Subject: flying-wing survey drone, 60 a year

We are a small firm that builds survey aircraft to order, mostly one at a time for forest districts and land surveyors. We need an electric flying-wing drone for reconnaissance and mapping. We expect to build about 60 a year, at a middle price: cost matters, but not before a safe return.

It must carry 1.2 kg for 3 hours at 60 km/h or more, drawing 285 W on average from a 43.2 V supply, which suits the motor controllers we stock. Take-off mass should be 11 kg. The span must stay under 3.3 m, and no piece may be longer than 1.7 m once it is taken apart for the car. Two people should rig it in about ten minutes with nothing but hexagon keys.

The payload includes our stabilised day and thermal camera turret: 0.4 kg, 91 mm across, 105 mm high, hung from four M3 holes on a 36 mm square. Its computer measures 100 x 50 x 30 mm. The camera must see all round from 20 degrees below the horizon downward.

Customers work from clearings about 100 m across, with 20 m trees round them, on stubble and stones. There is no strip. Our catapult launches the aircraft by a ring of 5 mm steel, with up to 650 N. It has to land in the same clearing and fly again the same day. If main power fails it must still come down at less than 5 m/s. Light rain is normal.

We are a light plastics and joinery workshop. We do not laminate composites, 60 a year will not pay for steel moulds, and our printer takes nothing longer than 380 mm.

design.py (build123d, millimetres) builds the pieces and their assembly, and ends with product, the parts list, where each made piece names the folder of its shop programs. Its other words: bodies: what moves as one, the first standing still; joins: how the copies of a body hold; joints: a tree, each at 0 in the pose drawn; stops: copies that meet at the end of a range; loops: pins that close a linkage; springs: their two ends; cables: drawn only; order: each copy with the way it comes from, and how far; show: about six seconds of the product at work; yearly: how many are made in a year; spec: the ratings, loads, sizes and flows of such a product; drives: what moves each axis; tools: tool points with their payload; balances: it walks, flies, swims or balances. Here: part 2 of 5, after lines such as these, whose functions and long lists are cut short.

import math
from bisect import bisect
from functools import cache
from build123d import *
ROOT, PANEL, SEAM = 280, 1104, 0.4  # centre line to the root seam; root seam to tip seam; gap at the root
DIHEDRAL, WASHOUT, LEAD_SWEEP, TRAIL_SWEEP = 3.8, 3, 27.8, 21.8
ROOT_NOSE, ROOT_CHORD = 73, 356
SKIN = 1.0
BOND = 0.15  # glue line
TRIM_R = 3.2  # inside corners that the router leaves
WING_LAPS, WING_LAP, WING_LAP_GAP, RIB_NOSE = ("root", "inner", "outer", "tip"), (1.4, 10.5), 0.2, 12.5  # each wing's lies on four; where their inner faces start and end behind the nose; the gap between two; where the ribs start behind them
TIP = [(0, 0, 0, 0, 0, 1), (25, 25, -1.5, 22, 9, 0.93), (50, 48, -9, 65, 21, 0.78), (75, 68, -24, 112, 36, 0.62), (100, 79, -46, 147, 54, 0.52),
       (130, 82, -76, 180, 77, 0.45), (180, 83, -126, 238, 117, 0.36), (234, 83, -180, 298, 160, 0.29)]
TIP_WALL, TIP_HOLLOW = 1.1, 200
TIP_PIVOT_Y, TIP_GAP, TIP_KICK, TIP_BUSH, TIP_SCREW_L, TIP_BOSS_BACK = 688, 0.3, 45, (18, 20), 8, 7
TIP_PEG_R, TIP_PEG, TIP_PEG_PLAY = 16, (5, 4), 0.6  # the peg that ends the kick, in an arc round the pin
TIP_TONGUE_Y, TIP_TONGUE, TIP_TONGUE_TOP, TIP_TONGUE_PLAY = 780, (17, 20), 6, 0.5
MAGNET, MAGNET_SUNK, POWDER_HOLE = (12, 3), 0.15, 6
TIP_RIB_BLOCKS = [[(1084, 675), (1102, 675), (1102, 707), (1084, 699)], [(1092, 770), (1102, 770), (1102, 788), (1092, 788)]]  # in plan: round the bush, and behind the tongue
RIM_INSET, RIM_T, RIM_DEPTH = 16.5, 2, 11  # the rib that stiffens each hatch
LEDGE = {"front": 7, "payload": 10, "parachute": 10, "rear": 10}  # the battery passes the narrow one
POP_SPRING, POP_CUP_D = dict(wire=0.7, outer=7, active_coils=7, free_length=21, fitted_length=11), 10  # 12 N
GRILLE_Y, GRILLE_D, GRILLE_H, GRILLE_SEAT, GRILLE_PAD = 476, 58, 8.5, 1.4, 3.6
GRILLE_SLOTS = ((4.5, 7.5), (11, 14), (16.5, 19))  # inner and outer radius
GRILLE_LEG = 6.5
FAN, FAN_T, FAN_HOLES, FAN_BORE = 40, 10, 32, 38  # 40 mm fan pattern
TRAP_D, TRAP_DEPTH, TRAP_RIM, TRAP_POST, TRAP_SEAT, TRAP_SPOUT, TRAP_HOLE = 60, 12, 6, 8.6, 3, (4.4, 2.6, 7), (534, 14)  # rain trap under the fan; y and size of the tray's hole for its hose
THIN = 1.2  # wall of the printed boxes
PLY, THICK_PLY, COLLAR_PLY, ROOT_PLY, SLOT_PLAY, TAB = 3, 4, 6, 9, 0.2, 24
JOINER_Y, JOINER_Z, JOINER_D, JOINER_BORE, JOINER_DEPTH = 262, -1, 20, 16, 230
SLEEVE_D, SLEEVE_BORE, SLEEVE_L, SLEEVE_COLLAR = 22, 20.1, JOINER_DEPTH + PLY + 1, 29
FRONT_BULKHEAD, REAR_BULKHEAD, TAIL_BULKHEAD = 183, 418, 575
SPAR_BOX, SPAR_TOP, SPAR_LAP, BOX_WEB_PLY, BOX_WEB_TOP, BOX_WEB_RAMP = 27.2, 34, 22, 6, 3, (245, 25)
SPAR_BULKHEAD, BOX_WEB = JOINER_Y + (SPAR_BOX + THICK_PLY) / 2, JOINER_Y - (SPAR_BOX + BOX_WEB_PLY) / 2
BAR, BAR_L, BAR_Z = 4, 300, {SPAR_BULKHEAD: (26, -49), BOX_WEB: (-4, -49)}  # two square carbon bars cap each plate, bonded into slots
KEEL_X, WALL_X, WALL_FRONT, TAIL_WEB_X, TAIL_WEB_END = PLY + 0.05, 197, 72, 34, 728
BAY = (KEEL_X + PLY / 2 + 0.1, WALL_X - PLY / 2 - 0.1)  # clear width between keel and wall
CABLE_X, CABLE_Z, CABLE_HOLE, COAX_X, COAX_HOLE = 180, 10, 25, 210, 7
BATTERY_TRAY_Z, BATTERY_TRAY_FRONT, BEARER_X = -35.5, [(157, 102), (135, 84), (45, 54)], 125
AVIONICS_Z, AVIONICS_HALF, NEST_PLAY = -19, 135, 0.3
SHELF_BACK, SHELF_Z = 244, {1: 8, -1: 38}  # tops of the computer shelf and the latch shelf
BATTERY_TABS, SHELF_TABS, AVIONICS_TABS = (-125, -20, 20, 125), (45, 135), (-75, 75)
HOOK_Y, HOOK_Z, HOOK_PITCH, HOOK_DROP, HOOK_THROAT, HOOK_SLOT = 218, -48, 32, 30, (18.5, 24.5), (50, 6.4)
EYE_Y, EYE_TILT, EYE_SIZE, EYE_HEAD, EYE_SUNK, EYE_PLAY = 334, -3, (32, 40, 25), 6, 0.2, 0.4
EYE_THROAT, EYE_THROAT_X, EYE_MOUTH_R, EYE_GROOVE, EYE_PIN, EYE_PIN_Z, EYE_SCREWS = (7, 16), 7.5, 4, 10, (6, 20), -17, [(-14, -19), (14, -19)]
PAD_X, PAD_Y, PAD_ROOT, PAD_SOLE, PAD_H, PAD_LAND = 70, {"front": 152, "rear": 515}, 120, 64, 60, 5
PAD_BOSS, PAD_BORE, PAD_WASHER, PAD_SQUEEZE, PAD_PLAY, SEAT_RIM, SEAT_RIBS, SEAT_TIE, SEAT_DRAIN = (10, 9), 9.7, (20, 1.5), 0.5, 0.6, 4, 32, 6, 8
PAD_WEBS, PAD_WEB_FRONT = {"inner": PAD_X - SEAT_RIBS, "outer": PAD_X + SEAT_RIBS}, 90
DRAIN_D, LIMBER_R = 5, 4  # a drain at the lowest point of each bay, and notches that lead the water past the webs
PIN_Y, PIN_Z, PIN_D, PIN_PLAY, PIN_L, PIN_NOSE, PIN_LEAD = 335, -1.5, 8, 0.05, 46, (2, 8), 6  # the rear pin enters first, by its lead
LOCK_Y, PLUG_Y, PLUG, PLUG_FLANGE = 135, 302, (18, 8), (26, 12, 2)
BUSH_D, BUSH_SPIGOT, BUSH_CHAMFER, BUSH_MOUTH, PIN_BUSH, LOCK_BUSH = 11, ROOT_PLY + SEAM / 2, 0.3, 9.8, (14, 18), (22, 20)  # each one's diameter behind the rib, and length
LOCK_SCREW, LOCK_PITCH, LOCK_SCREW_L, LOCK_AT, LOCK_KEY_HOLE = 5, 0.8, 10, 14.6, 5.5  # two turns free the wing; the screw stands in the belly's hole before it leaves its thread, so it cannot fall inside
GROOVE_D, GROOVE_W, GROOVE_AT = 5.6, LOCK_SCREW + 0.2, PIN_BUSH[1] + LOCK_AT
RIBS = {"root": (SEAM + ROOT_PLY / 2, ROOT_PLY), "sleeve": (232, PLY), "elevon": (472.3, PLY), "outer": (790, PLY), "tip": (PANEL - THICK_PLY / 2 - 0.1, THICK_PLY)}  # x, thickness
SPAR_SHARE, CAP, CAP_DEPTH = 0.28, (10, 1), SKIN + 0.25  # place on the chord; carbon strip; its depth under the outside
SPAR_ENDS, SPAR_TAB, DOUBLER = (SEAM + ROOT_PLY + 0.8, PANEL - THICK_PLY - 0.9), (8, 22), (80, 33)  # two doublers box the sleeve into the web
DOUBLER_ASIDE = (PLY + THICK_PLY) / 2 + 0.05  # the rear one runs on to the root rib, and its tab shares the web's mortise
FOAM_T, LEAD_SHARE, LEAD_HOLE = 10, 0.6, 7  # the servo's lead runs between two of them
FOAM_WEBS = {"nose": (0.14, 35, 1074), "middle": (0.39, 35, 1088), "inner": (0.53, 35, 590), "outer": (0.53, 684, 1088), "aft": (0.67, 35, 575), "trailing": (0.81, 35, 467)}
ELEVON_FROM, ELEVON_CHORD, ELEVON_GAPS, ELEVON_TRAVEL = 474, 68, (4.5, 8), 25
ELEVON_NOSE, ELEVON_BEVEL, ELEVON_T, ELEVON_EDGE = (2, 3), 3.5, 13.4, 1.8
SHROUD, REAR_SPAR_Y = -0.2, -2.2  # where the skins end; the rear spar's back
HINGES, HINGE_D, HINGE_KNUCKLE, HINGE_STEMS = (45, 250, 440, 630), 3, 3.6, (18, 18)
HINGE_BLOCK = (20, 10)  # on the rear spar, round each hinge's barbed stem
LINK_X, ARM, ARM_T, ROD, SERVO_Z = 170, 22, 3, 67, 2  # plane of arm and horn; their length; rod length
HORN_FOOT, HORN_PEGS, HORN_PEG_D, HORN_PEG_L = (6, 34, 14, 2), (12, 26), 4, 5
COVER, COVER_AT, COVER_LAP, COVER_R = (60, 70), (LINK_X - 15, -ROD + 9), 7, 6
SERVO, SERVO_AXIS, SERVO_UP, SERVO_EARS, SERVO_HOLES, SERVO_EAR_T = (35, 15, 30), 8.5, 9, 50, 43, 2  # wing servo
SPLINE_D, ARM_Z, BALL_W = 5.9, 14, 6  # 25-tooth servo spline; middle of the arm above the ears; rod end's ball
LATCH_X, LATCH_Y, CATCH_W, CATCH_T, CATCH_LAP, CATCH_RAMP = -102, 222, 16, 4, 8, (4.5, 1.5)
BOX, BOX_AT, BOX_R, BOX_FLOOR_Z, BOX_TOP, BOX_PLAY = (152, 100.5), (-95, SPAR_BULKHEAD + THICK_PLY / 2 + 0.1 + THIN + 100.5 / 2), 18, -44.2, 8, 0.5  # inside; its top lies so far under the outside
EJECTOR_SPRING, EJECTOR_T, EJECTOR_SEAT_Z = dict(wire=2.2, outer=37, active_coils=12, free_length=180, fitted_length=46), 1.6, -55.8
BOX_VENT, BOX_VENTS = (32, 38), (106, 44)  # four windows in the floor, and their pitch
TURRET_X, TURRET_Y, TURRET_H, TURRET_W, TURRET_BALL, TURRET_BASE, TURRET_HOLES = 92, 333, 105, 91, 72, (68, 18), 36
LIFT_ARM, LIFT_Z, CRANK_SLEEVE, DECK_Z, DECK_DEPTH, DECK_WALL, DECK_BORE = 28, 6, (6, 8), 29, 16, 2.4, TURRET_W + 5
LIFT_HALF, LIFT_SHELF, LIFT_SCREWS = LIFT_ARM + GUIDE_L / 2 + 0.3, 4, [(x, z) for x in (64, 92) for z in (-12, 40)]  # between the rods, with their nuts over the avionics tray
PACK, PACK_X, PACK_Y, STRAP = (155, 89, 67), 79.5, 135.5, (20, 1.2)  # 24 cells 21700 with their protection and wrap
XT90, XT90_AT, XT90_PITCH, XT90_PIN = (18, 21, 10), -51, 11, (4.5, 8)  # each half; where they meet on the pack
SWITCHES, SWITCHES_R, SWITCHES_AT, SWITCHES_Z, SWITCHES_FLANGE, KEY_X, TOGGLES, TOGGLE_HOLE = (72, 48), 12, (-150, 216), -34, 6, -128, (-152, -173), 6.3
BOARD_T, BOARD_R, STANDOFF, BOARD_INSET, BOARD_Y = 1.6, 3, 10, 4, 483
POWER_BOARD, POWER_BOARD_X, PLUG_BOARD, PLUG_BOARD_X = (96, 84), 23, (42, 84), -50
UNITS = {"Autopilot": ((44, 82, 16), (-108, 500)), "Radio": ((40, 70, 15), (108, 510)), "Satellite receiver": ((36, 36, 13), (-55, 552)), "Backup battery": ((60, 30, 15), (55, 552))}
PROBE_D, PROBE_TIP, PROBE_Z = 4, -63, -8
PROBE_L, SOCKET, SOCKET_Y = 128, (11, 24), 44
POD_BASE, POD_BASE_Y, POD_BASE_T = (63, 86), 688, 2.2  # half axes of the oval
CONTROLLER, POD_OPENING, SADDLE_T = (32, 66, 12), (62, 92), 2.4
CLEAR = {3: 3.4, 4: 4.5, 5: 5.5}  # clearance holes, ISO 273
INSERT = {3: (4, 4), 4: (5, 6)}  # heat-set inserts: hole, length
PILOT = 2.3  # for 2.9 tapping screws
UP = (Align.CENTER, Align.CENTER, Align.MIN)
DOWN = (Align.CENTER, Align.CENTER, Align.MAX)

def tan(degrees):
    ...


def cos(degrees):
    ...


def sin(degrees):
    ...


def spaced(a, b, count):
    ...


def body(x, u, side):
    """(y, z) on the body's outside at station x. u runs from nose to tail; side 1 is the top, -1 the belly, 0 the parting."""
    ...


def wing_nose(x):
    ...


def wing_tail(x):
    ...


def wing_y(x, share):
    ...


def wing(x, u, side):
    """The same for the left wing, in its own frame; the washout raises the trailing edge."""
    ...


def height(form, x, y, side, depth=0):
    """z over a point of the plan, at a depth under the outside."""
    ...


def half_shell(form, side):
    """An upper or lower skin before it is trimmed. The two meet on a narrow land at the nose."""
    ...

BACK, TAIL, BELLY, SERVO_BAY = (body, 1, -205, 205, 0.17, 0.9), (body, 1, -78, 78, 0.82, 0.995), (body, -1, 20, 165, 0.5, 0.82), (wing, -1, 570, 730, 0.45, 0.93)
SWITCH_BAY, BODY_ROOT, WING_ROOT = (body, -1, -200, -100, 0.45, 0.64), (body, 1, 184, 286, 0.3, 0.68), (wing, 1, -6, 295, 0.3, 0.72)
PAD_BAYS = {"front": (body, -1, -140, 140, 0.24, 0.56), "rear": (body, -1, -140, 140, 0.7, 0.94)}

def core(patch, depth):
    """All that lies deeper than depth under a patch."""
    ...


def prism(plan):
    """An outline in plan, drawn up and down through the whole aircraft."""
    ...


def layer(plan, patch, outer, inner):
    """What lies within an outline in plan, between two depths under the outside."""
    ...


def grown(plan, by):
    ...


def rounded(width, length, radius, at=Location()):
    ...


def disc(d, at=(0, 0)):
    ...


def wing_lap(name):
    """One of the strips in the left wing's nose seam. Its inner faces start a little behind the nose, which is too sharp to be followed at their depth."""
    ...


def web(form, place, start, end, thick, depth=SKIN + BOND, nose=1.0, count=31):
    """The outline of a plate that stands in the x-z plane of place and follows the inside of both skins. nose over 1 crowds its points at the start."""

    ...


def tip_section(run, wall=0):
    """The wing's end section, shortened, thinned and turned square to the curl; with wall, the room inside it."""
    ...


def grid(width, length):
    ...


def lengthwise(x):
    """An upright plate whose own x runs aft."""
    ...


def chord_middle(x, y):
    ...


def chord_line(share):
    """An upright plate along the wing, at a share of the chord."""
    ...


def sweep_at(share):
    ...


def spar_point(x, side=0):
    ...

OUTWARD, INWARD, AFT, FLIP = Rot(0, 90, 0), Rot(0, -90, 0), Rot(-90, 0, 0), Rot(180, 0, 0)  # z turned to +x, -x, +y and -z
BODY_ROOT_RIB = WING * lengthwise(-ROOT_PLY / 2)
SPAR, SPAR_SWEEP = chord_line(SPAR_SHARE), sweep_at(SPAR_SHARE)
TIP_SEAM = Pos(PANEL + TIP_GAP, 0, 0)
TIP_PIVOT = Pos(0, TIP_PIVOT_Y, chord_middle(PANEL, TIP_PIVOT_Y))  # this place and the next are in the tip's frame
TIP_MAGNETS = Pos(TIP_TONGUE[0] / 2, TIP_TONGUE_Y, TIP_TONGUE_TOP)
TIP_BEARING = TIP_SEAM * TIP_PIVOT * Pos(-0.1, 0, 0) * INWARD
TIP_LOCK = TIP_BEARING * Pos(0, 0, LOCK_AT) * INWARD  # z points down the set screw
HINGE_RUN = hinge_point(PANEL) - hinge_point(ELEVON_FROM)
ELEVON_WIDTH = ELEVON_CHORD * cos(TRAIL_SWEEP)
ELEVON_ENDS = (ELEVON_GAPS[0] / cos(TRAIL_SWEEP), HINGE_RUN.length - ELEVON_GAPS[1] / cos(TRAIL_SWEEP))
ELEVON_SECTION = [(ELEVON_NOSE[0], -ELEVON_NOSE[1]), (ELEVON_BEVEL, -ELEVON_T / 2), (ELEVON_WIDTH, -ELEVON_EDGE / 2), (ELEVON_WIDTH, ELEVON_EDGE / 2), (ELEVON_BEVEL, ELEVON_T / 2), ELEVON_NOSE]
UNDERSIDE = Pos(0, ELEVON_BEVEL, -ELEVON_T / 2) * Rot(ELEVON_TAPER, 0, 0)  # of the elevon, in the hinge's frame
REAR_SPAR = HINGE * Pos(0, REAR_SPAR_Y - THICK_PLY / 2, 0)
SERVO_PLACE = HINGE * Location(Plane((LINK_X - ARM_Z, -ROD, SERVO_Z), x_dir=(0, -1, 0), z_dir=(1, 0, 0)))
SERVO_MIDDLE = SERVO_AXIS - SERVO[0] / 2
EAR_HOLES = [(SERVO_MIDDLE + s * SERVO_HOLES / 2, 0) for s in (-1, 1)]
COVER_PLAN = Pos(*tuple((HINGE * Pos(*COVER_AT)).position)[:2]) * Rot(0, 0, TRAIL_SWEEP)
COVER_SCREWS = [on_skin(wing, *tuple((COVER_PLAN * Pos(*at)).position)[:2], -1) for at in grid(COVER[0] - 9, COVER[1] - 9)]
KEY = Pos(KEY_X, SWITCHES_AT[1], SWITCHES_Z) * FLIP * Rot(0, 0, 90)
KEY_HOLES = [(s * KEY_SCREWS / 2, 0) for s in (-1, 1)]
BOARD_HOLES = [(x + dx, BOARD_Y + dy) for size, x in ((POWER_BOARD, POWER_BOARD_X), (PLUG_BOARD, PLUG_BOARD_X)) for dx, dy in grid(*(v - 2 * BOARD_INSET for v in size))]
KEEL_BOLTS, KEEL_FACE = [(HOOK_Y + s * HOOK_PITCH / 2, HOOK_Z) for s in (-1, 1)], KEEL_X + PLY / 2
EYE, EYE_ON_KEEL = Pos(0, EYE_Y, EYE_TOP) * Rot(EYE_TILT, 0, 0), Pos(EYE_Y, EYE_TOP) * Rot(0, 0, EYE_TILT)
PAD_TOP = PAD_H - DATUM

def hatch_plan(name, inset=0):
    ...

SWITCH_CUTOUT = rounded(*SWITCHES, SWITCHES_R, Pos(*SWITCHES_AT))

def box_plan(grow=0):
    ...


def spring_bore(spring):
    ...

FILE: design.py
def make_fan_grille():
    top = GRILLE_H
    with BuildPart() as grille:
        with BuildSketch(Plane.XZ):
            with BuildLine():
                Polyline((0, top), (0, top - 2), (FAN_BORE / 2 - 2, top - 4.6), (FAN_BORE / 2, 0), (GRILLE_D / 2, 0), (GRILLE_D / 2, 1.8))
                ThreePointArc((GRILLE_D / 2, 1.8), (GRILLE_D / 4, top - 1.5), (0, top))
            make_face()
        revolve(axis=Axis.Z)
        with BuildSketch():
            for inner, outer in GRILLE_SLOTS[::-1]:
                Circle(outer)
                Circle(inner, mode=Mode.SUBTRACT)
            for turn in (45, 135):
                Rectangle(GRILLE_D, 1.6, rotation=turn, mode=Mode.SUBTRACT)
        extrude(amount=top, mode=Mode.SUBTRACT)
        with BuildSketch(Plane.XY.offset(top - 3.9)):  # a step in the rim
            Circle(GRILLE_D / 2 - 4)
            Circle(GRILLE_D / 2 - 6, mode=Mode.SUBTRACT)
        extrude(amount=top, mode=Mode.SUBTRACT)
        with GridLocations(FAN_HOLES, FAN_HOLES, 2, 2):
            Cylinder(GRILLE_LEG / 2, GRILLE_PAD - 0.1, align=DOWN)
            with Locations((0, 0, 3)):
                Cylinder(PILOT / 2, 10, align=DOWN, mode=Mode.SUBTRACT)
    return grille.part


def make_rain_trap():
    """Hangs under the fan. The air passes over its rim; the rain runs aft to its spout, and by a hose past the boards."""
    spout, bore, length = TRAP_SPOUT
    with BuildPart() as trap:
        with Locations((0, 0, -TRAP_DEPTH - THIN)):
            Cylinder(TRAP_D / 2, TRAP_RIM + THIN, align=UP)
        with Locations((0, 0, -TRAP_DEPTH)):
            Cylinder(TRAP_D / 2 - THIN, TRAP_DEPTH, align=UP, mode=Mode.SUBTRACT)
        with GridLocations(FAN_HOLES, FAN_HOLES, 2, 2):
            Cylinder(TRAP_POST / 2, TRAP_DEPTH, align=DOWN)
            Cylinder(CLEAR[3] / 2, TRAP_DEPTH, align=DOWN, mode=Mode.SUBTRACT)
            with Locations((0, 0, -TRAP_SEAT)):
                Cylinder(TRAP_POST / 2 - THIN, TRAP_DEPTH, align=DOWN, mode=Mode.SUBTRACT)
        with Locations(Pos(0, TRAP_D / 2 - THIN / 2, bore / 2 + 0.1 - TRAP_DEPTH) * AFT):
            Cylinder(spout / 2, length, align=UP)
            Cylinder(bore / 2, 2 * length, mode=Mode.SUBTRACT)
    return trap.part


# ================================================================ body frame
def plate(outline, thick):
    """A flat piece: its outline stands in the x-z plane, and its thickness lies about it."""
    with BuildPart() as flat:
        with BuildSketch(Plane.XZ):
            add(outline)
        extrude(amount=thick / 2, both=True)
    return flat.part


def tray(outline, thick=PLY):
    """A flat piece that lies level, with its top at z = 0."""
    with BuildPart() as flat:
        with BuildSketch():
            add(outline)
        extrude(amount=-thick)
    return flat.part


def laps(xs, z, way, width=PLY + SLOT_PLAY):
    """Cross-lap slots that run from z up (1) or down (-1) to the edge."""
    return [Face.make_rect(width, 200).moved(Pos(x, z + way * 100)) for x in xs]


def mortises(xs, top):
    """Slots for the tabs of a tray."""
    return [Face.make_rect(TAB + SLOT_PLAY, PLY + SLOT_PLAY).moved(Pos(x, top - PLY / 2)) for x in xs]


def tabs(xs, y):
    return [Face.make_rect(TAB, 2 * PLY).moved(Pos(x, y)) for x in xs]


def windows(*spots):
    """Lightening holes: (x, z, width, height)."""
    return [rounded(w, h, min(w, h, 36) * 0.45, Pos(x, z)) for x, z, w, h in spots]


def both(xs):
    return [*xs, *(-x for x in xs)]


def joiner_z(x):
    return JOINER_Z + (x - ROOT) * tan(DIHEDRAL)


KEEL_LAPS = ((0,), 2 * KEEL_X + PLY + SLOT_PLAY)
BETWEEN_ROOT_RIBS = Face(Wire.make_polygon([(s * (ROOT - ROOT_PLY - 0.1 - z * tan(DIHEDRAL)), z) for s, z in ((-1, -100), (1, -100), (1, 100), (-1, 100))]))


def make_front_bulkhead():
    with BuildSketch() as outline:
        add(web(body, Pos(0, FRONT_BULKHEAD), -ROOT, ROOT, PLY, count=57))
        add(BETWEEN_ROOT_RIBS, mode=Mode.INTERSECT)
        add([*laps(KEEL_LAPS[0], 0, 1, KEEL_LAPS[1]), *laps(both([WALL_X]), 0, 1), *mortises(BATTERY_TABS, BATTERY_TRAY_Z)], mode=Mode.SUBTRACT)
        add(laps(both(PAD_WEBS.values()), BATTERY_TRAY_Z - PLY, -1, THICK_PLY + SLOT_PLAY), mode=Mode.SUBTRACT)
        for hand, top in SHELF_Z.items():
            add(mortises([hand * x for x in SHELF_TABS], top), mode=Mode.SUBTRACT)
        add(windows((-90, 0, 130, 44), (80, 33, 110, 30), (90, -14, 130, 20), (-232, 0, 40, 24), (232, 0, 40, 24)), mode=Mode.SUBTRACT)
        with Locations((-CABLE_X, CABLE_Z), (CABLE_X, CABLE_Z)):
            Circle(CABLE_HOLE / 2, mode=Mode.SUBTRACT)
    return plate(outline.sketch, PLY)


def bar_slots(y):
    return [rounded(BAR_L + BAR + 1, BAR + 2 * BOND, BAR / 2, Pos(0, z)) for z in BAR_Z[y]]


def make_spar_bulkhead():
    """The back of the box that carries the wings' bending moment across the body. The keels pass over it, so its edge has no notch for them."""
    with BuildSketch() as outline:
        add(web(body, Pos(0, SPAR_BULKHEAD), -ROOT, ROOT, THICK_PLY, count=57))
        add(BETWEEN_ROOT_RIBS, mode=Mode.INTERSECT)
        add([*laps([0], SPAR_TOP, 1, 2 * ROOT), *laps(both([WALL_X]), SPAR_LAP, 1), *bar_slots(SPAR_BULKHEAD)], mode=Mode.SUBTRACT)
        with Locations((-CABLE_X, CABLE_Z), (CABLE_X, CABLE_Z)):
            Circle(CABLE_HOLE / 2, mode=Mode.SUBTRACT)
    return plate(outline.sketch, THICK_PLY)


def make_box_web():
    """The front of that box. Between the bay walls it stays under the shelves and the cables."""
    side = [(WALL_X + PLY, BOX_WEB_TOP), BOX_WEB_RAMP, (BOX_WEB_RAMP[0], 100)]
    with BuildSketch() as outline:
        add(web(body, Pos(0, BOX_WEB), -ROOT, ROOT, BOX_WEB_PLY, count=57))
        add(BETWEEN_ROOT_RIBS, mode=Mode.INTERSECT)
        Polygon(*side, *[(-x, z) for x, z in side[::-1]], align=None, mode=Mode.SUBTRACT)
        add(bar_slots(BOX_WEB), mode=Mode.SUBTRACT)
    return plate(outline.sketch, BOX_WEB_PLY)


def make_rear_bulkhead():
    with BuildSketch() as outline:
        add(web(body, Pos(0, REAR_BULKHEAD), -WALL_X - 35, WALL_X + 35, PLY, count=49))
        add([*laps(KEEL_LAPS[0], 0, 1, KEEL_LAPS[1]), *laps(both([WALL_X]), 0, 1)], mode=Mode.SUBTRACT)
        add(mortises(AVIONICS_TABS, AVIONICS_Z), mode=Mode.SUBTRACT)
        add(windows((TURRET_X + SERVO_MIDDLE, LIFT_Z, SERVO_EARS + 8, SERVO[1] + 8), (138, 4, 34, 36), (-90, 14, 130, 36)), mode=Mode.SUBTRACT)
        with Locations(*LIFT_SCREWS):
            Circle(CLEAR[3] / 2, mode=Mode.SUBTRACT)
        with GridLocations(2 * COAX_X, 0, 2, 1):
            Circle(COAX_HOLE / 2, mode=Mode.SUBTRACT)
        with Locations((-CABLE_X, CABLE_Z), (CABLE_X, CABLE_Z)):
            Circle(CABLE_HOLE / 2, mode=Mode.SUBTRACT)
    return plate(outline.sketch, PLY)


def make_tail_bulkhead():
    with BuildSketch() as outline:
        add(web(body, Pos(0, TAIL_BULKHEAD), -CABLE_X, CABLE_X, PLY, count=37))
        add([*mortises(AVIONICS_TABS, AVIONICS_Z), *windows((0, 4, 48, 40), (-85, 5, 70, 24), (85, 5, 70, 24))], mode=Mode.SUBTRACT)
        with Locations((-TAIL_WEB_X, 0), (TAIL_WEB_X, 0)):
            Rectangle(PLY + SLOT_PLAY, TAB + SLOT_PLAY, mode=Mode.SUBTRACT)
    return plate(outline.sketch, PLY)


def bulkhead_laps(over_spar):
    return [*laps([FRONT_BULKHEAD, REAR_BULKHEAD], 0.1, -1), *laps([SPAR_BULKHEAD], over_spar + 0.1, -1, THICK_PLY + SLOT_PLAY), *laps([BOX_WEB], BOX_WEB_TOP + 0.1, -1, BOX_WEB_PLY + SLOT_PLAY)]


def eye_holes():
    """For the bridle eye's screws and pin, in both keels and their packer."""
    return [*[disc(CLEAR[4], at) for at in EYE_SCREWS], disc(EYE_PIN[0] + 0.1, (0, EYE_PIN_Z))]


def make_keel():
    """Two of them hold the launch hook between them, and carry the bridle eye."""
    with BuildSketch() as outline:
        add(web(body, lengthwise(KEEL_X), FRONT_BULKHEAD - PLY / 2, REAR_BULKHEAD + PLY / 2, PLY))
        add([*bulkhead_laps(SPAR_TOP), *windows((213, -12, 36, 26), (350, -26, 100, 44))], mode=Mode.SUBTRACT)
        with Locations(*KEEL_BOLTS):
            Circle(CLEAR[4] / 2, mode=Mode.SUBTRACT)
        with Locations(EYE_ON_KEEL):
            Rectangle(EYE_SIZE[1] + SLOT_PLAY, 2 * EYE_HEAD + SLOT_PLAY, mode=Mode.SUBTRACT)
            add(eye_holes(), mode=Mode.SUBTRACT)
    return plate(outline.sketch, PLY)


def make_keel_packer():
    """Fills the gap between the keels where the bridle eye's screws draw them together."""
    with BuildSketch() as outline:
        with Locations((0, -EYE_HEAD - SLOT_PLAY / 2)):
            Rectangle(EYE_SIZE[1], EYE_SIZE[2], align=(Align.CENTER, Align.MAX))
        add(eye_holes(), mode=Mode.SUBTRACT)
    return plate(outline.sketch, PLY)


def make_bay_wall():
    with BuildSketch() as outline:
        add(web(body, lengthwise(WALL_X), WALL_FRONT, REAR_BULKHEAD + PLY / 2, PLY, SKIN + BOND / 2))  # its square edge meets a steep skin
        add([*bulkhead_laps(SPAR_LAP), *windows((LOCK_Y, 0, 70, 44), (213, -12, 36, 26), (PLUG_Y - 1, 0, 28, 40), (372, -2, 56, 30))], mode=Mode.SUBTRACT)
        with Locations((JOINER_Y, joiner_z(WALL_X))):
            Circle(SLEEVE_D / 2 + 0.2, mode=Mode.SUBTRACT)
    return plate(outline.sketch, PLY)


def root_holes(play):
    """For sleeve, bushes and plug, in both root ribs."""
    with BuildSketch() as holes:
        for y, z, d in ((JOINER_Y, JOINER_Z, SLEEVE_D + 0.1), (PIN_Y, PIN_Z, BUSH_D + play), (LOCK_Y, 0, BUSH_D + play)):
            with Locations((y, z)):
                Circle(d / 2)
        with Locations((PLUG_Y, PIN_Z)):
            Rectangle(PLUG[0] + play, PLUG[1] + play)
        add(windows((106, 0, 24, 12), (216, 0, 40, 16)))
    return holes.sketch


def make_body_root_rib():
    with BuildSketch() as outline:
        add(web(body, BODY_ROOT_RIB, ROOT_NOSE + 4, ROOT_NOSE + ROOT_CHORD - 25, ROOT_PLY, nose=1.8))
        add(root_holes(0.8), mode=Mode.SUBTRACT)  # bushes and socket float until they are potted with the wing on
    return plate(outline.sketch, ROOT_PLY)


def make_sleeve_collar():
    """Ties the body's sleeve to both plates of its box."""
    with BuildSketch() as outline:
        Rectangle(SPAR_BOX - SLOT_PLAY, SLEEVE_COLLAR)
        Circle(SLEEVE_D / 2 + 0.05, mode=Mode.SUBTRACT)
    return plate(outline.sketch, COLLAR_PLY)


def make_tail_web():
    with BuildSketch() as outline:
        add(web(body, lengthwise(TAIL_WEB_X), TAIL_BULKHEAD + PLY / 2 + 0.1, TAIL_WEB_END, PLY, count=11))
        under_saddle = web(body, lengthwise(TAIL_WEB_X), POD_BASE_Y - POD_BASE[1], TAIL_WEB_END + 5, PLY, SKIN + 2 * BOND + SADDLE_T, count=11)
        add(laps([POD_BASE_Y + 14], 0, 1, 2 * POD_BASE[1] + 20)[0] - under_saddle, mode=Mode.SUBTRACT)
        with Locations((TAIL_BULKHEAD + PLY / 2, 0)):
            Rectangle(2 * PLY, TAB)
        add(windows((635, -4, 70, 24)), mode=Mode.SUBTRACT)
    return plate(outline.sketch, PLY)


def bearer(x, front):
    with BuildSketch() as outline:
        add(web(body, lengthwise(x), front, FRONT_BULKHEAD - PLY / 2 - 0.1, PLY, count=15))
        add(laps([PACK_Y], BATTERY_TRAY_Z - PLY - 0.1, 1, 300), mode=Mode.SUBTRACT)
    return outline.sketch


def limbers(x, *ys):
    return [disc(2 * LIMBER_R, (y, height(body, x, y, -1, SKIN))) for y in ys]


def make_battery_bearer():
    with BuildSketch() as outline:
        add(bearer(BEARER_X, PACK_Y - 30))
        add(limbers(BEARER_X, FRONT_BULKHEAD - 10), mode=Mode.SUBTRACT)
    return plate(outline.sketch, PLY)


def make_nose_bearer():
    """Runs under the battery tray and rises at the nose to carry the probe's socket."""
    with BuildSketch() as post:
        add(web(body, lengthwise(0), SOCKET_Y - SOCKET[1] / 2 - 10, SOCKET_Y + SOCKET[1] / 2, PLY, count=9))
        add(laps([SOCKET_Y], PROBE_Z - SOCKET[0] / 2 - 0.1, 1, 100), mode=Mode.SUBTRACT)
        add(bearer(0, SOCKET_Y + SOCKET[1] / 2 - 0.01))
    return plate(post.sketch, PLY)


def panel(x0, x1, y0, y1):
    return Face.make_rect(x1 - x0, y1 - y0).moved(Pos((x0 + x1) / 2, (y0 + y1) / 2))


def make_battery_tray():
    back, half = FRONT_BULKHEAD - PLY / 2, PACK_X + PACK[0] / 2
    with BuildSketch() as outline:
        with BuildLine():
            Polyline((0, back - 0.1), (half, back - 0.1), *BATTERY_TRAY_FRONT, (SOCKET[0], BATTERY_TRAY_FRONT[-1][1]), (SOCKET[0], SOCKET_Y + SOCKET[1] / 2 + 1), (0, SOCKET_Y + SOCKET[1] / 2 + 1))
            mirror(about=Plane.YZ)
        make_face()
        add(tabs(BATTERY_TABS, back))
        with Locations(*[(x, PACK_Y + s * (PACK[1] / 2 + STRAP[1] / 2)) for x in both([PACK_X]) for s in (-1, 1)]):
            SlotOverall(STRAP[0] + 5, 4, mode=Mode.SUBTRACT)
        add(windows(*[(x, PACK_Y, 24, 60) for x in both([19])]), mode=Mode.SUBTRACT)
    return tray(outline.sketch)


def make_bay_shelf():
    """On the right it holds the latch servo; on the left, the computer."""
    front = FRONT_BULKHEAD + PLY / 2
    with BuildSketch() as outline:
        add([panel(BAY[0], CABLE_X - 16, front + 0.1, SHELF_BACK), panel(CABLE_X - 20, BAY[1], SHELF_BACK - 24, SHELF_BACK), *tabs(SHELF_TABS, front)])
        with Locations((-LATCH_X - SERVO_MIDDLE, LATCH_Y)):
            Rectangle(SERVO[0] + 0.5, SERVO[1] + 0.5, mode=Mode.SUBTRACT)
        with Locations(*[(-LATCH_X - x, LATCH_Y) for x, _ in EAR_HOLES]):
            Circle(CLEAR[3] / 2, mode=Mode.SUBTRACT)
        add(windows((42, 215, 50, 36)), mode=Mode.SUBTRACT)
    return tray(outline.sketch)


def make_avionics_tray():
    front, back = REAR_BULKHEAD + PLY / 2, TAIL_BULKHEAD - PLY / 2
    with BuildSketch() as outline:
        add([panel(-AVIONICS_HALF, AVIONICS_HALF, front + 0.1, back - 0.1), *tabs(AVIONICS_TABS, front), *tabs(AVIONICS_TABS, back)])
        with Locations(*BOARD_HOLES):
            Circle(CLEAR[3] / 2, mode=Mode.SUBTRACT)
        add(windows((POWER_BOARD_X, BOARD_Y, 72, 62), (PLUG_BOARD_X, BOARD_Y, 30, 58)), mode=Mode.SUBTRACT)
        with Locations((0, TRAP_HOLE[0])):
            Circle(TRAP_HOLE[1] / 2, mode=Mode.SUBTRACT)
    return tray(outline.sketch)


def make_avionics_nest():
    """Lies on the tray against the tail bulkhead; its pockets set each unit square to the aircraft."""
    with BuildSketch() as outline:
        add(panel(-AVIONICS_HALF, AVIONICS_HALF, BOARD_Y - 29, TAIL_BULKHEAD - PLY / 2 - 0.1))
        add([panel(-82, 82, REAR_BULKHEAD, BOARD_Y + 45), panel(-30, 18, BOARD_Y, TAIL_BULKHEAD - 10), *windows((-105, 556, 44, 18), (110, 560, 34, 14))], mode=Mode.SUBTRACT)
        for name, ((width, length, _), at) in UNITS.items():
            grow = 2 * NEST_PLAY - (4 if name == "Autopilot" else 0)  # the autopilot's foam mount lies in its pocket
            add(rounded(width + grow, length + grow, 2, Pos(*at)), mode=Mode.SUBTRACT)
    return tray(outline.sketch)


def make_launch_hook():
    """Opens aft, so that the catapult's ring drops off as the aircraft overtakes it. The catapult's carriage holds the attitude, under the pads."""
    half, (roof, floor) = HOOK_PITCH / 2 + 7, HOOK_THROAT
    with BuildSketch() as outline:
        Polygon((-half, 7), (-half, 1.5 - roof), (-half + 11, -HOOK_DROP), (12, -HOOK_DROP), (12, -floor - 0.5), (0, -floor), (0, -roof), (half, 1.5 - roof), (half, 7), align=None)
        fillet(outline.vertices(), 2.4)
        with GridLocations(HOOK_PITCH, 0, 2, 1):
            Circle(CLEAR[4] / 2, mode=Mode.SUBTRACT)
    return plate(outline.sketch, PLY)


def eye_throat():
    return rounded(*EYE_THROAT, EYE_THROAT[0] / 2 - 0.05, Pos(EYE_THROAT_X, 0))


def make_bridle_eye():
    """Screwed to the side of the keels. The bridle is hitched round a pin in its throat, and whichever way it pulls, it bears on the rounded mouth and never on the skin."""
    width, length, deep = EYE_SIZE
    with BuildPart() as eye:
        Box(width, length, deep, align=DOWN)
        extrude(eye_throat(), deep, (0, 0, -1), mode=Mode.SUBTRACT)
        fillet(eye.faces().sort_by(Axis.Z)[-1].inner_wires()[0].edges(), EYE_MOUTH_R)
        with Locations((KEEL_FACE, 0, -EYE_HEAD)):
            Box(width, length, deep, align=(Align.MAX, Align.CENTER, Align.MAX), mode=Mode.SUBTRACT)
        with Locations(Pos(EYE_THROAT_X - EYE_THROAT[0] / 2 + 1, 0, 0) * INWARD):  # the packed cord lies here
            Cylinder(EYE_GROOVE / 2, width, align=UP, mode=Mode.SUBTRACT)
        with Locations(*[Pos(0, *at) * OUTWARD for at in EYE_SCREWS]):
            Hole(2)  # tapped M4
        with Locations(Pos(0, 0, EYE_PIN_Z) * OUTWARD):
            Hole((EYE_PIN[0] - 0.02) / 2)
    return eye.part


def make_landing_pad():
    """Stands on its root. It lies in its seat's rim, and one screw changes it."""
    with BuildPart() as pad:
        Cylinder(PAD_ROOT / 2, PAD_LAND, align=UP)
        with Locations((0, 0, PAD_LAND)):
            Cone(PAD_ROOT / 2, PAD_SOLE / 2, PAD_H - PAD_LAND, align=UP)
        with Locations((0, 0, PAD_H)):
            CounterBoreHole(PAD_BORE / 2, PAD_WASHER[0] / 2 + 0.5, PAD_H - PAD_BOSS[1] - PAD_SQUEEZE)
    return pad.part

def pad_seat(name):
    """Two ribbed dishes, bonded under the belly, make a level seat for a pair of pads. Their outer ribs stand under the pad webs."""
    inside, middles = (PAD_ROOT + PAD_PLAY) / 2, [(x, PAD_Y[name], PAD_TOP) for x in both([PAD_X])]
    with BuildSketch() as cells:
        Circle(inside)
        for turn in (0, 90):
            with Locations(Rot(0, 0, turn)), GridLocations(SEAT_RIBS, 0, 3, 1):
                Rectangle(THIN, 2 * PAD_ROOT, mode=Mode.SUBTRACT)
        Circle(PAD_BOSS[0] / 2, mode=Mode.SUBTRACT)
    with BuildPart() as seat:
        with Locations((0, PAD_Y[name], PAD_TOP)):
            Box(2 * (PAD_X - inside), SEAT_TIE, PAD_H, align=UP)
        with Locations(*middles):
            with Locations((0, 0, -SEAT_RIM)):
                Cylinder(inside + THIN, PAD_H, align=UP)
            Cylinder(inside, SEAT_RIM, align=DOWN, mode=Mode.SUBTRACT)
            Cylinder(PAD_BOSS[0] / 2, PAD_BOSS[1], align=DOWN)
            Cylinder(INSERT[4][0] / 2, PAD_H, mode=Mode.SUBTRACT)
            with Locations(*grid(SEAT_RIBS, SEAT_RIBS), *grid(3 * SEAT_RIBS, SEAT_RIBS), *grid(SEAT_RIBS, 3 * SEAT_RIBS)):
                Cylinder(SEAT_DRAIN / 2, 3 * THIN, mode=Mode.SUBTRACT)
        for at in middles:
            extrude(cells.sketch.moved(Pos(*at) * Pos(0, 0, THIN)), PAD_H, (0, 0, 1), mode=Mode.SUBTRACT)
        add(core(PAD_BAYS[name], -0.1), mode=Mode.SUBTRACT)
    return seat.part


def make_front_pad_seat():
    return pad_seat("front")


def make_rear_pad_seat():
    return pad_seat("rear")


def front_pad_web(x, end, *drains):
    """Two stand over each front pad and carry the battery tray. The outer one ends in the front bulkhead, and the inner one runs on to the box web."""
    with BuildSketch() as outline:
        add(web(body, lengthwise(x), PAD_WEB_FRONT, end, THICK_PLY, count=11))
        add([*laps([FRONT_BULKHEAD], BATTERY_TRAY_Z - PLY - 0.1, 1, 300), *limbers(x, FRONT_BULKHEAD - 10, *drains)], mode=Mode.SUBTRACT)
    return plate(outline.sketch, THICK_PLY)


def rear_pad_web(x):
    """Two stand over each rear pad, between two bulkheads and under the avionics tray."""
    with BuildSketch() as outline:
        add(web(body, lengthwise(x), REAR_BULKHEAD + PLY / 2 + 0.1, TAIL_BULKHEAD - PLY / 2 - 0.1, THICK_PLY, count=9))
        add([*laps([BOARD_Y], AVIONICS_Z - PLY - 0.1, 1, 300), *limbers(x, REAR_BULKHEAD + 10)], mode=Mode.SUBTRACT)
    return plate(outline.sketch, THICK_PLY)


def make_front_inner_pad_web():
    return front_pad_web(PAD_WEBS["inner"], BOX_WEB - BOX_WEB_PLY / 2 - 0.1, BOX_WEB - 11)


def make_front_outer_pad_web():
    return front_pad_web(PAD_WEBS["outer"], FRONT_BULKHEAD + PLY / 2)


def make_rear_inner_pad_web():
    return rear_pad_web(PAD_WEBS["inner"])


def make_rear_outer_pad_web():
    return rear_pad_web(PAD_WEBS["outer"])


def make_probe_socket():
    """Straddles the nose bearer; a set screw holds the probe."""
    width, length = SOCKET
    with BuildPart() as socket:
        with Locations((0, 0, -2)):
            Box(width, length, width + 10)
        fillet(socket.edges().filter_by(Axis.Y), 2)
        with Locations((0, 0, -width / 2)):
            Box(PLY + SLOT_PLAY, length, 10, align=DOWN, mode=Mode.SUBTRACT)
        with Locations(Pos(0, -length / 2, 0) * Rot(90, 0, 0)):
            CounterSinkHole(PROBE_D / 2 + 0.1, PROBE_D / 2 + 0.8, length, 90)
        with Locations((0, length / 2 - 4, 0)):
            Cylinder(INSERT[3][0] / 2, 20, align=UP, mode=Mode.SUBTRACT)
    return socket.part


def make_switch_panel():
    """Bonded inside the belly. Key and levers stand in its recess, clear of the ground."""
    with BuildPart() as recess:
        extrude(grown(SWITCH_CUTOUT, THIN + 0.4).moved(Pos(0, 0, SWITCHES_Z + PLY)), 40, (0, 0, -1))
        add(core(SWITCH_BAY, SKIN + BOND), mode=Mode.INTERSECT)
        add(layer(grown(SWITCH_CUTOUT, SWITCHES_FLANGE) - SWITCH_CUTOUT, SWITCH_BAY, SKIN + BOND, SKIN + BOND + THIN))
        split(bisect_by=Plane.XZ.offset(BOX_WEB_PLY / 2 + SLOT_PLAY - BOX_WEB))
        extrude(SWITCH_CUTOUT.moved(Pos(0, 0, SWITCHES_Z)), 40, (0, 0, -1), mode=Mode.SUBTRACT)
        with Locations(KEY):
            Box(XT90[1] + 0.5, XT90[2] + 0.5, 3 * PLY, mode=Mode.SUBTRACT)
            with Locations(*KEY_HOLES):
                Cylinder(CLEAR[3] / 2, 3 * PLY, mode=Mode.SUBTRACT)
        with Locations(*[(x, SWITCHES_AT[1], SWITCHES_Z) for x in TOGGLES]):
            Cylinder(TOGGLE_HOLE / 2, 3 * PLY, mode=Mode.SUBTRACT)
    return recess.part


# ================================================================ parachute box
EJECTOR_Z, EJECTOR_HAT_Z = BOX_FLOOR_Z + 0.2, EJECTOR_SEAT_Z + EJECTOR_SPRING["fitted_length"]
EJECTOR_WELL, EJECTOR_STROKE = EJECTOR_SPRING["outer"] + 4, 105  # to the mouth of the box; the pack flies on from there


def spring_spigot():
    """Centres an end of the ejector spring; the lower coil is potted round it."""
    return cylinder(spring_bore(EJECTOR_SPRING) - SLOT_PLAY, 3, spring_bore(EJECTOR_SPRING) - 3 * THIN)


def make_parachute_box():
    """Smooth and upright, and nowhere under a ledge, so that the pack can neither shift nor catch. The air follows the pack through the floor."""
    with BuildPart() as box:
        extrude(box_plan(THIN).moved(Pos(0, 0, BOX_FLOOR_Z - THIN)), -BOX_FLOOR_Z, (0, 0, 1))
        add(prism(box_plan(THIN)) & core(BACK, BOX_TOP))
        add(prism(hatch_plan("parachute", LEDGE["parachute"] + 3)) - core(BACK, RIM_DEPTH + 1.5) - Solid.make_box(400, 400, 100).moved(Pos(-200, 100, -100)), mode=Mode.SUBTRACT)  # under the lid's rim
        with Locations((*BOX_AT, EJECTOR_SEAT_Z - THIN)):
            Cylinder(EJECTOR_WELL / 2 + THIN, BOX_FLOOR_Z - EJECTOR_SEAT_Z, align=UP)
        with Locations((*BOX_AT, BOX_FLOOR_Z)), GridLocations(EJECTOR_WELL / 2, 0, 2, 1):  # ribs under the floor
            Box(2 * THIN, BOX[1] + 2 * THIN, 10, align=DOWN)
        extrude(box_plan().moved(Pos(0, 0, BOX_FLOOR_Z)), 150, (0, 0, 1), mode=Mode.SUBTRACT)
        with Locations((*BOX_AT, EJECTOR_SEAT_Z)):
            Cylinder(EJECTOR_WELL / 2, 20, align=UP, mode=Mode.SUBTRACT)
            add(spring_spigot())
            with GridLocations(spring_bore(EJECTOR_SPRING), 0, 2, 1):  # drains
                Cylinder(DRAIN_D / 2, 8, mode=Mode.SUBTRACT)
        with BuildSketch(Plane.XY.offset(BOX_FLOOR_Z)):
            with Locations(BOX_AT), GridLocations(*BOX_VENTS, 2, 2):
                RectangleRounded(*BOX_VENT, BOX_R / 2)
        extrude(amount=-THIN, mode=Mode.SUBTRACT)
    return box.part


def make_ejector_plate():
    """The stiff bottom of the parachute's bag; it leaves with it."""
    with BuildPart() as ejector:
        extrude(box_plan(-BOX_PLAY).moved(Pos(0, 0, EJECTOR_Z)), EJECTOR_T, (0, 0, 1))
        with Locations((*BOX_AT, EJECTOR_Z)):
            Cylinder(EJECTOR_WELL / 2 + EJECTOR_T, EJECTOR_HAT_Z + EJECTOR_T - EJECTOR_Z, align=UP)
            Cylinder(EJECTOR_WELL / 2, EJECTOR_HAT_Z - EJECTOR_Z, align=UP, mode=Mode.SUBTRACT)
        with Locations(Pos(*BOX_AT, EJECTOR_HAT_Z) * FLIP):
            add(spring_spigot())
    return ejector.part


def coil(spring):
    return cylinder(spring["outer"], spring["fitted_length"], spring_bore(spring))


def make_ejector_spring():
    return coil(EJECTOR_SPRING)


def make_pop_spring():
    return coil(POP_SPRING)


# ================================================================ wings
def shroud_y(x):
    return wing_tail(x) - ELEVON_CHORD + SHROUD / cos(TRAIL_SWEEP)


@cache
def elevon_cutout():
    with BuildSketch() as plan:
        Polygon(*[(x, shroud_y(x) + aft) for x, aft in ((ELEVON_FROM, 0), (PANEL + 20, 0), (PANEL + 20, 100), (ELEVON_FROM, 100))], align=None)
        fillet(plan.vertices().sort_by(Axis.Y)[0], TRIM_R)
    return plan.face()


def cover_plan(grow=0):
    return rounded(COVER[0] + 2 * grow, COVER[1] + 2 * grow, max(COVER_R + grow, 2), COVER_PLAN)


@cache
def wing_skin(side):
    with BuildPart() as skin:
        add(half_shell(wing, side))
        with Locations((SEAM, 0)):
            Box(PANEL - SEAM - BOND, 2000, 100, align=(Align.MIN, Align.CENTER, Align.CENTER), mode=Mode.INTERSECT)
        add(prism(elevon_cutout()), mode=Mode.SUBTRACT)
        if side < 0:
            add([prism(cover_plan(0.4)), Solid.make_cylinder(LOCK_KEY_HOLE / 2, TIP_BUSH[0]).moved(TIP_LOCK)], mode=Mode.SUBTRACT)
    return skin.part


def make_left_upper_skin():
    return wing_skin(1)


def make_left_lower_skin():
    return wing_skin(-1)


def make_right_upper_skin():
    return mirror(wing_skin(1), Plane.YZ)


def make_right_lower_skin():
    return mirror(wing_skin(-1), Plane.YZ)


@cache
def make_left_tip():
    """It turns on its pin, and lies on the rib's tongue by a recess in its underside. Pin and magnet close the two holes by which the powder runs out."""
    (peg, peg_l), (reach, width), sunk = TIP_PEG, TIP_TONGUE, MAGNET[1] + MAGNET_SUNK
    with BuildPart() as room:
        add(Solid.make_loft([tip_section(run, TIP_WALL) for run in spaced(2, TIP_HOLLOW, 12)]))
        for deep, back in ((PIN_BUSH[1] + 3, TIP_BOSS_BACK), (peg_l + 2, TIP_PEG_R + peg)):
            with Locations(TIP_PIVOT * Pos(0, back, 0)):
                Box(2 * deep, 100, 100, align=(Align.CENTER, Align.MAX, Align.CENTER), mode=Mode.SUBTRACT)
        with Locations(TIP_MAGNETS * Pos(0, 0, sunk + THIN)):
            Box(reach + 4, width + 4, 100, align=DOWN, mode=Mode.SUBTRACT)
    with BuildPart() as tip:
        add(Solid.make_loft([tip_section(run) for run in spaced(0, TIP[-1][0], 14)]))
        add(room.part, mode=Mode.SUBTRACT)
        with Locations(TIP_PIVOT * OUTWARD):
            Cylinder(PIN_D / 2 + 0.05, PIN_BUSH[1] - 0.1, align=UP, mode=Mode.SUBTRACT)
            Cylinder(POWDER_HOLE / 2, PIN_BUSH[1] + 5, align=UP, mode=Mode.SUBTRACT)
        with BuildSketch(Plane(TIP_PIVOT.position, x_dir=(0, 1, 0), z_dir=(1, 0, 0))):
            angle = TIP_KICK - math.degrees(TIP_PEG_PLAY / 2 / TIP_PEG_R)
            with BuildLine(mode=Mode.PRIVATE) as arc:
                CenterArc((0, 0), TIP_PEG_R, TIP_KICK / 2 - angle, angle)
            SlotArc(arc.edge(), peg + TIP_PEG_PLAY)
        extrude(amount=peg_l + 0.5, mode=Mode.SUBTRACT)
        with Locations(TIP_MAGNETS):
            Box(reach + 2 * TIP_TONGUE_PLAY, width + 2 * TIP_TONGUE_PLAY, 20, align=DOWN, mode=Mode.SUBTRACT)
            Cylinder(MAGNET[0] / 2 + 0.1, sunk, align=UP, mode=Mode.SUBTRACT)
            Cylinder(POWDER_HOLE / 2, sunk + THIN + 0.5, align=UP, mode=Mode.SUBTRACT)
    return tip.part


def make_right_tip():
    return mirror(make_left_tip(), Plane.YZ)


def make_left_root_lap():
    return wing_lap("root")


def make_left_inner_lap():
    return wing_lap("inner")


def make_left_outer_lap():
    return wing_lap("outer")


def make_left_tip_lap():
    return wing_lap("tip")


def make_right_root_lap():
    return mirror(wing_lap("root"), Plane.YZ)


def make_right_inner_lap():
    return mirror(wing_lap("inner"), Plane.YZ)


def make_right_outer_lap():
    return mirror(wing_lap("outer"), Plane.YZ)


def make_right_tip_lap():
    return mirror(wing_lap("tip"), Plane.YZ)


def lap_width(share, crossing, own):
    """The slot in one plate for another, where a rib crosses a swept web."""
    return crossing / cos(sweep_at(share)) + own * tan(sweep_at(share)) + SLOT_PLAY


def rib_laps(share, start, end, thick):
    """A web's slots for the ribs that it passes."""
    return [slot for x, _ in RIBS.values() if start < x < end for slot in laps([x / cos(sweep_at(share))], chord_middle(x, wing_y(x, share)) - 0.1, 1, lap_width(share, PLY, thick))]


def crossing(share, aside=0):
    """How far along a web the sleeve's axis passes, or along a plate that lies aside of it."""
    return (JOINER_Y - wing_y(0, share) - aside * cos(sweep_at(share))) / sin(sweep_at(share))


def sleeve_opening(share, thick):
    """The sleeve passes a web at a flat angle, and is potted in this opening with filled epoxy."""
    radius, shift = SLEEVE_D / 2 + 0.05, thick / tan(sweep_at(share))
    with BuildSketch() as opening:
        with GridLocations(shift, 0, 2, 1):
            Ellipse(radius / sin(sweep_at(share)), radius)
        Rectangle(shift, 2 * radius)
    return opening.sketch


def rib_outline(name):
    """Between the skins, from the nose to the trailing edge or the rear spar. The inner three lap over the webs."""
    x, thick = RIBS[name]
    tail = {"root": wing_tail(x) - 28, "outer": shroud_y(x - thick / 2) + (REAR_SPAR_Y - SHROUD - THICK_PLY) / cos(TRAIL_SWEEP) - 0.4}.get(name, wing_tail(x) - 18)
    webs = [(SPAR_SHARE, PLY), *[(share, FOAM_T) for share, start, end in FOAM_WEBS.values() if start < x < end]]
    with BuildSketch() as outline:
        add(web(wing, lengthwise(x), wing_nose(x) + {"root": 7}.get(name, RIB_NOSE + thick / 2 * tan(LEAD_SWEEP) + 0.05), tail, thick, nose=1.8))
        if name != "root":
            for share, width in webs:
                add(laps([wing_y(x, share)], chord_middle(x, wing_y(x, share)), -1, lap_width(share, width, PLY)), mode=Mode.SUBTRACT)
            for side in (1, -1):
                add(laps([wing_y(x, SPAR_SHARE)], spar_point(x, side).Z - side * (CAP[1] / 2 + 0.5), side, CAP[0] / cos(SPAR_SWEEP) + 2.5), mode=Mode.SUBTRACT)
        if name in ("sleeve", "elevon"):
            add(disc(LEAD_HOLE, lead_hole(x)[1:]), mode=Mode.SUBTRACT)
    return outline.sketch


def lead_hole(x):
    return x, wing_y(x, LEAD_SHARE), chord_middle(x, wing_y(x, LEAD_SHARE))


def make_root_rib():
    with BuildSketch() as outline:
        add(rib_outline("root"))
        add(root_holes(SLOT_PLAY), mode=Mode.SUBTRACT)
        for aside, thick in ((0, PLY), (DOUBLER_ASIDE, THICK_PLY)):
            with Locations((wing_y(RIBS["root"][0], SPAR_SHARE) + aside / cos(SPAR_SWEEP), 0)):
                Rectangle(lap_width(SPAR_SHARE, thick, ROOT_PLY), SPAR_TAB[1] + SLOT_PLAY, mode=Mode.SUBTRACT)
    return plate(outline.sketch, ROOT_PLY)


def make_sleeve_rib():
    with BuildSketch() as outline:
        add(rib_outline("sleeve"))
        with Locations((JOINER_Y, JOINER_Z)):
            Circle(SLEEVE_D / 2 + 0.05, mode=Mode.SUBTRACT)
    return plate(outline.sketch, PLY)


def make_elevon_rib():
    return plate(rib_outline("elevon"), PLY)


def make_outer_rib():
    return plate(rib_outline("outer"), PLY)


@cache
def make_left_tip_rib():
    """Closes the wing. It holds the tip's bush, the tongue that the tip lies on, and the peg that ends its kick."""
    (x, thick), (reach, width), inner = RIBS["tip"], TIP_TONGUE, TIP_RIB_BLOCKS[0][0][0]
    face = x + thick / 2
    with BuildSketch() as plan:
        with Locations((x, wing_y(x, 0.5))):
            Rectangle(thick, ROOT_CHORD)
        for corners in TIP_RIB_BLOCKS:
            Polygon(*corners, align=None)
    with BuildPart() as rib:
        loft([Plane.YZ.offset(at) * web(wing, lengthwise(at), wing_nose(at) + 5, shroud_y(at - thick), 0, nose=1.8) for at in (inner - 1, face + 1)], ruled=True)
        extrude(plan.sketch, 100, both=True, mode=Mode.INTERSECT)
        with BuildSketch(Plane.YZ.offset(face)):
            ends = (TIP_TONGUE_Y - width / 2, TIP_TONGUE_Y + width / 2)
            Polygon(*[(y, height(wing, PANEL, y, -1)) for y in ends], *[(y, TIP_TONGUE_TOP) for y in ends[::-1]], align=None)
        extrude(amount=TIP_SEAM.position.X + reach - face)
        with Locations(TIP_SEAM * TIP_MAGNETS):
            Cylinder(MAGNET[0] / 2 + 0.1, MAGNET[1] + MAGNET_SUNK, align=DOWN, mode=Mode.SUBTRACT)
        with Locations(Pos(face, 0, 0) * TIP_PIVOT * Rot(TIP_KICK / 2, 0, 0) * Pos(0, TIP_PEG_R, 0) * OUTWARD):
            Cylinder(TIP_PEG[0] / 2, TIP_PEG[1] + TIP_GAP, align=UP)
        with Locations(TIP_BEARING):
            Cylinder(BUSH_D / 2 + 0.1, TIP_BUSH[1], align=UP, mode=Mode.SUBTRACT)
            with Locations((0, 0, BUSH_SPIGOT)):
                Cylinder(TIP_BUSH[0] / 2 + 0.1, TIP_BUSH[1], align=UP, mode=Mode.SUBTRACT)
        with Locations(TIP_LOCK):
            Cylinder(LOCK_KEY_HOLE / 2, TIP_BUSH[0], align=UP, mode=Mode.SUBTRACT)
    return rib.part


def make_right_tip_rib():
    return mirror(make_left_tip_rib(), Plane.YZ)


def make_spar_web():
    """In one piece from its tab in the root rib to the tip rib."""
    start, end = (x / cos(SPAR_SWEEP) for x in SPAR_ENDS)
    with BuildSketch() as outline:
        add(web(wing, SPAR, start, end, PLY, CAP_DEPTH + CAP[1] + 0.1, count=3))
        with Locations((start, 0)):
            Rectangle(2 * SPAR_TAB[0], SPAR_TAB[1])
        add([*rib_laps(SPAR_SHARE, *SPAR_ENDS, PLY), sleeve_opening(SPAR_SHARE, PLY).moved(Pos(crossing(SPAR_SHARE), JOINER_Z))], mode=Mode.SUBTRACT)
    return plate(outline.sketch, PLY)


DOUBLER_Z = chord_middle(crossing(SPAR_SHARE) * cos(SPAR_SWEEP), JOINER_Y)
SPAR_DOUBLER, ROOT_DOUBLER = SPAR * Pos(crossing(SPAR_SHARE, -DOUBLER_ASIDE), -DOUBLER_ASIDE, DOUBLER_Z), SPAR * Pos(0, DOUBLER_ASIDE, 0)


def make_spar_doubler():
    with BuildSketch() as outline:
        Rectangle(*DOUBLER)
        add(sleeve_opening(SPAR_SHARE, THICK_PLY).moved(Pos(0, JOINER_Z - DOUBLER_Z)), mode=Mode.SUBTRACT)
    return plate(outline.sketch, THICK_PLY)


def make_root_doubler():
    """Behind the web and between the caps, from its tab in the root rib to beyond the sleeve."""
    start, sleeve = SPAR_ENDS[0] / cos(SPAR_SWEEP) + THICK_PLY * tan(SPAR_SWEEP), crossing(SPAR_SHARE, DOUBLER_ASIDE)
    with BuildSketch() as outline:
        add(web(wing, ROOT_DOUBLER, start, sleeve + DOUBLER[0] / 2, THICK_PLY, CAP_DEPTH + CAP[1] + BOND, count=2))
        with Locations((start, 0)):
            Rectangle(2 * SPAR_TAB[0], SPAR_TAB[1])
        add(sleeve_opening(SPAR_SHARE, THICK_PLY).moved(Pos(sleeve, JOINER_Z)), mode=Mode.SUBTRACT)
    return plate(outline.sketch, THICK_PLY)


def foam_web(name):
    share, start, end = FOAM_WEBS[name]
    place, run = chord_line(share), 1 / cos(sweep_at(share))
    with BuildSketch() as outline:
        add(web(wing, place, start * run, end * run, FOAM_T, count=5))
        add(rib_laps(share, start, end, FOAM_T), mode=Mode.SUBTRACT)
        if name == "middle":  # round the sleeve, and over the servo's frame
            add(sleeve_opening(share, FOAM_T).moved(Pos(crossing(share), JOINER_Z)), mode=Mode.SUBTRACT)
            at = (place.inverse() * COVER_PLAN).position.X
            add(laps([at], height(wing, at / run, wing_y(at / run, share), -1) + INSERT[3][1] + 5, -1, COVER[0] + 2 * COVER_LAP + 8), mode=Mode.SUBTRACT)
    return plate(outline.sketch, FOAM_T)


def make_nose_foam_web():
    return foam_web("nose")


def make_middle_foam_web():
    return foam_web("middle")


def make_inner_foam_web():
    return foam_web("inner")


def make_outer_foam_web():
    return foam_web("outer")


def make_aft_foam_web():
    return foam_web("aft")


def make_trailing_foam_web():
    return foam_web("trailing")


def make_rear_spar():
    with BuildSketch() as outline:
        add(web(wing, REAR_SPAR, 0, HINGE_RUN.length - THICK_PLY - 3.5, THICK_PLY, count=7))
        with Locations(*[(x, 0) for x in HINGES]):
            Circle(HINGE_D / 2 + 0.05, mode=Mode.SUBTRACT)
    return plate(outline.sketch, THICK_PLY)


def make_hinge_block():
    with BuildSketch() as outline:
        Rectangle(*HINGE_BLOCK)
        Circle(HINGE_D / 2 + 0.05, mode=Mode.SUBTRACT)
    return plate(outline.sketch, ROOT_PLY)


def bush(d, length):
    """Its spigot is potted in a rib, and its mouth leads the pin in."""
    with BuildPart() as part:
        Cylinder(BUSH_D / 2, BUSH_SPIGOT, align=UP)
        with Locations((0, 0, BUSH_SPIGOT)):
            Cylinder(d / 2, length - BUSH_SPIGOT, align=UP)
        ends = part.faces().sort_by(Axis.Z)
        chamfer([ends[0].edge(), ends[-1].edge()], BUSH_CHAMFER)
        with Locations(FLIP):
            CounterSinkHole(PIN_D / 2, BUSH_MOUTH / 2, length, 90)
    return part.part


def make_pin_bush():
    return bush(*PIN_BUSH)


def tapped_bush(d, length):
    with BuildPart() as part:
        add(bush(d, length))
        with Locations(Pos(0, 0, LOCK_AT) * INWARD):
            Cylinder(LOCK_SCREW / 2, d, align=UP, mode=Mode.SUBTRACT)  # tapped
    return part.part


def make_lock_bush():
    return tapped_bush(*LOCK_BUSH)


def make_tip_bush():
    return tapped_bush(*TIP_BUSH)


def make_wing_pin():
    """Bullet-nosed. A set screw, turned from under the belly, enters the front pin's groove and keeps the wing on. The tip turns on a third pin, and is kept on in the same way."""
    radius, (tip, taper) = (PIN_D - PIN_PLAY) / 2, PIN_NOSE
    with BuildPart() as pin:
        with BuildSketch(Plane.XZ):
            Polygon((0, 0), (radius - BUSH_CHAMFER, 0), (radius, BUSH_CHAMFER), (radius, PIN_L - taper), (tip / 2, PIN_L), (0, PIN_L), align=None)
            with Locations((GROOVE_D / 2, GROOVE_AT)):
                Rectangle(radius, GROOVE_W, align=(Align.MIN, Align.CENTER), mode=Mode.SUBTRACT)
        revolve(axis=Axis.Z)
    return pin.part


def make_sleeve_stop():
    with BuildSketch() as outline:
        Circle(SLEEVE_BORE / 2 - 0.05)
        Circle(3, mode=Mode.SUBTRACT)  # lets the air out
    return tray(outline.sketch)


HORN_HOLES = [Pos(LINK_X, 0, 0) * UNDERSIDE * Pos(0, y, 0) for y in HORN_PEGS]


@cache
def make_left_elevon():
    with BuildPart() as elevon:
        with BuildSketch(Plane.YZ):
            Polygon(*ELEVON_SECTION, align=None)
        extrude(amount=ELEVON_ENDS[1] + ELEVON_WIDTH)
        for x, keep in zip(ELEVON_ENDS, (Keep.TOP, Keep.BOTTOM)):  # both ends lie along the airflow
            split(bisect_by=Plane((x, 0, 0), z_dir=(cos(TRAIL_SWEEP), -sin(TRAIL_SWEEP), 0)), keep=keep)
        with Locations(*[Pos(x, 0, 0) * AFT for x in HINGES]):
            Cylinder(HINGE_D / 2 + 0.05, ELEVON_NOSE[0] + HINGE_STEMS[1] + 1, align=UP, mode=Mode.SUBTRACT)
        with Locations(*HORN_HOLES):
            Cylinder(HORN_PEG_D / 2 + 0.05, HORN_PEG_L + 0.5, align=UP, mode=Mode.SUBTRACT)
    return elevon.part


def make_right_elevon():
    return mirror(make_left_elevon(), Plane.YZ)


def make_elevon_horn():
    """About the hinge line; two pegs and its foot are bonded to the elevon."""
    start, end, width, thick = HORN_FOOT
    foot = UNDERSIDE * Pos(0, (start + end) / 2, -0.1)
    with BuildPart() as horn:
        with Locations(foot):
            Box(width, end - start, thick, align=DOWN)
        with Locations(*[UNDERSIDE * Pos(0, y, -1) for y in HORN_PEGS]):
            Cylinder(HORN_PEG_D / 2, HORN_PEG_L + 1, align=UP)
        with BuildSketch(Plane.YZ):
            ends = [(UNDERSIDE * Pos(0, y, -1)).position for y in (end - 1, start + 1)]
            Polygon(*[(p.Y, p.Z) for p in ends], (-3, -ARM + 2.4), (2, -ARM - 3.3), align=None)
            with Locations((0, -ARM)):
                Circle(4.2)
                Circle(3.1 / 2, mode=Mode.SUBTRACT)
        extrude(amount=ARM_T / 2, both=True)
    return horn.part


@cache
def make_left_servo_frame():
    with BuildPart() as frame:
        add(layer(cover_plan(COVER_LAP), SERVO_BAY, SKIN + BOND, SKIN + BOND + 1.8))
        add(prism(cover_plan(-COVER_LAP)), mode=Mode.SUBTRACT)
        with Locations(*[place * Pos(0, 0, -SKIN - 1) for place in COVER_SCREWS]):
            Cylinder(4, INSERT[3][1] + 1, align=DOWN)
        with Locations(*COVER_SCREWS):
            Cylinder(INSERT[3][0] / 2, 20, mode=Mode.SUBTRACT)
    return frame.part


def make_right_servo_frame():
    return mirror(make_left_servo_frame(), Plane.YZ)


@cache
def make_left_servo_cover():
    """The servo lies on its side between two posts, and its arm reaches out through the slot."""
    with BuildPart() as posts:
        with Locations(*[SERVO_PLACE * Pos(x, 0, 0) for x, _ in EAR_HOLES]):
            with Locations((0, 8, 0)):
                Box(SERVO_HOLES - SERVO[0] - 0.4, SERVO[1] + 14, 12, align=DOWN)
            Cylinder(PILOT / 2, 10, align=DOWN, mode=Mode.SUBTRACT)
        with Locations(SERVO_PLACE * Pos(SERVO_MIDDLE, SERVO[1] / 2 + 0.1, -6)):
            Box(SERVO_HOLES + 4, 15, 26, align=(Align.CENTER, Align.MIN, Align.CENTER))
        add(core(SERVO_BAY, SKIN / 2), mode=Mode.INTERSECT)
    with BuildPart() as cover:
        add(layer(cover_plan(), SERVO_BAY, 0, SKIN + BOND - 0.05))
        add(posts.part)
        with Locations(SERVO_PLACE * Pos(0, 0, ARM_Z + BALL_W / 2)):
            Box(32, 60, ARM_T + BALL_W + 1.5, mode=Mode.SUBTRACT)
        with Locations(*COVER_SCREWS):
            Cylinder(CLEAR[3] / 2, 6, mode=Mode.SUBTRACT)
    return cover.part


def make_right_servo_cover():
    return mirror(make_left_servo_cover(), Plane.YZ)
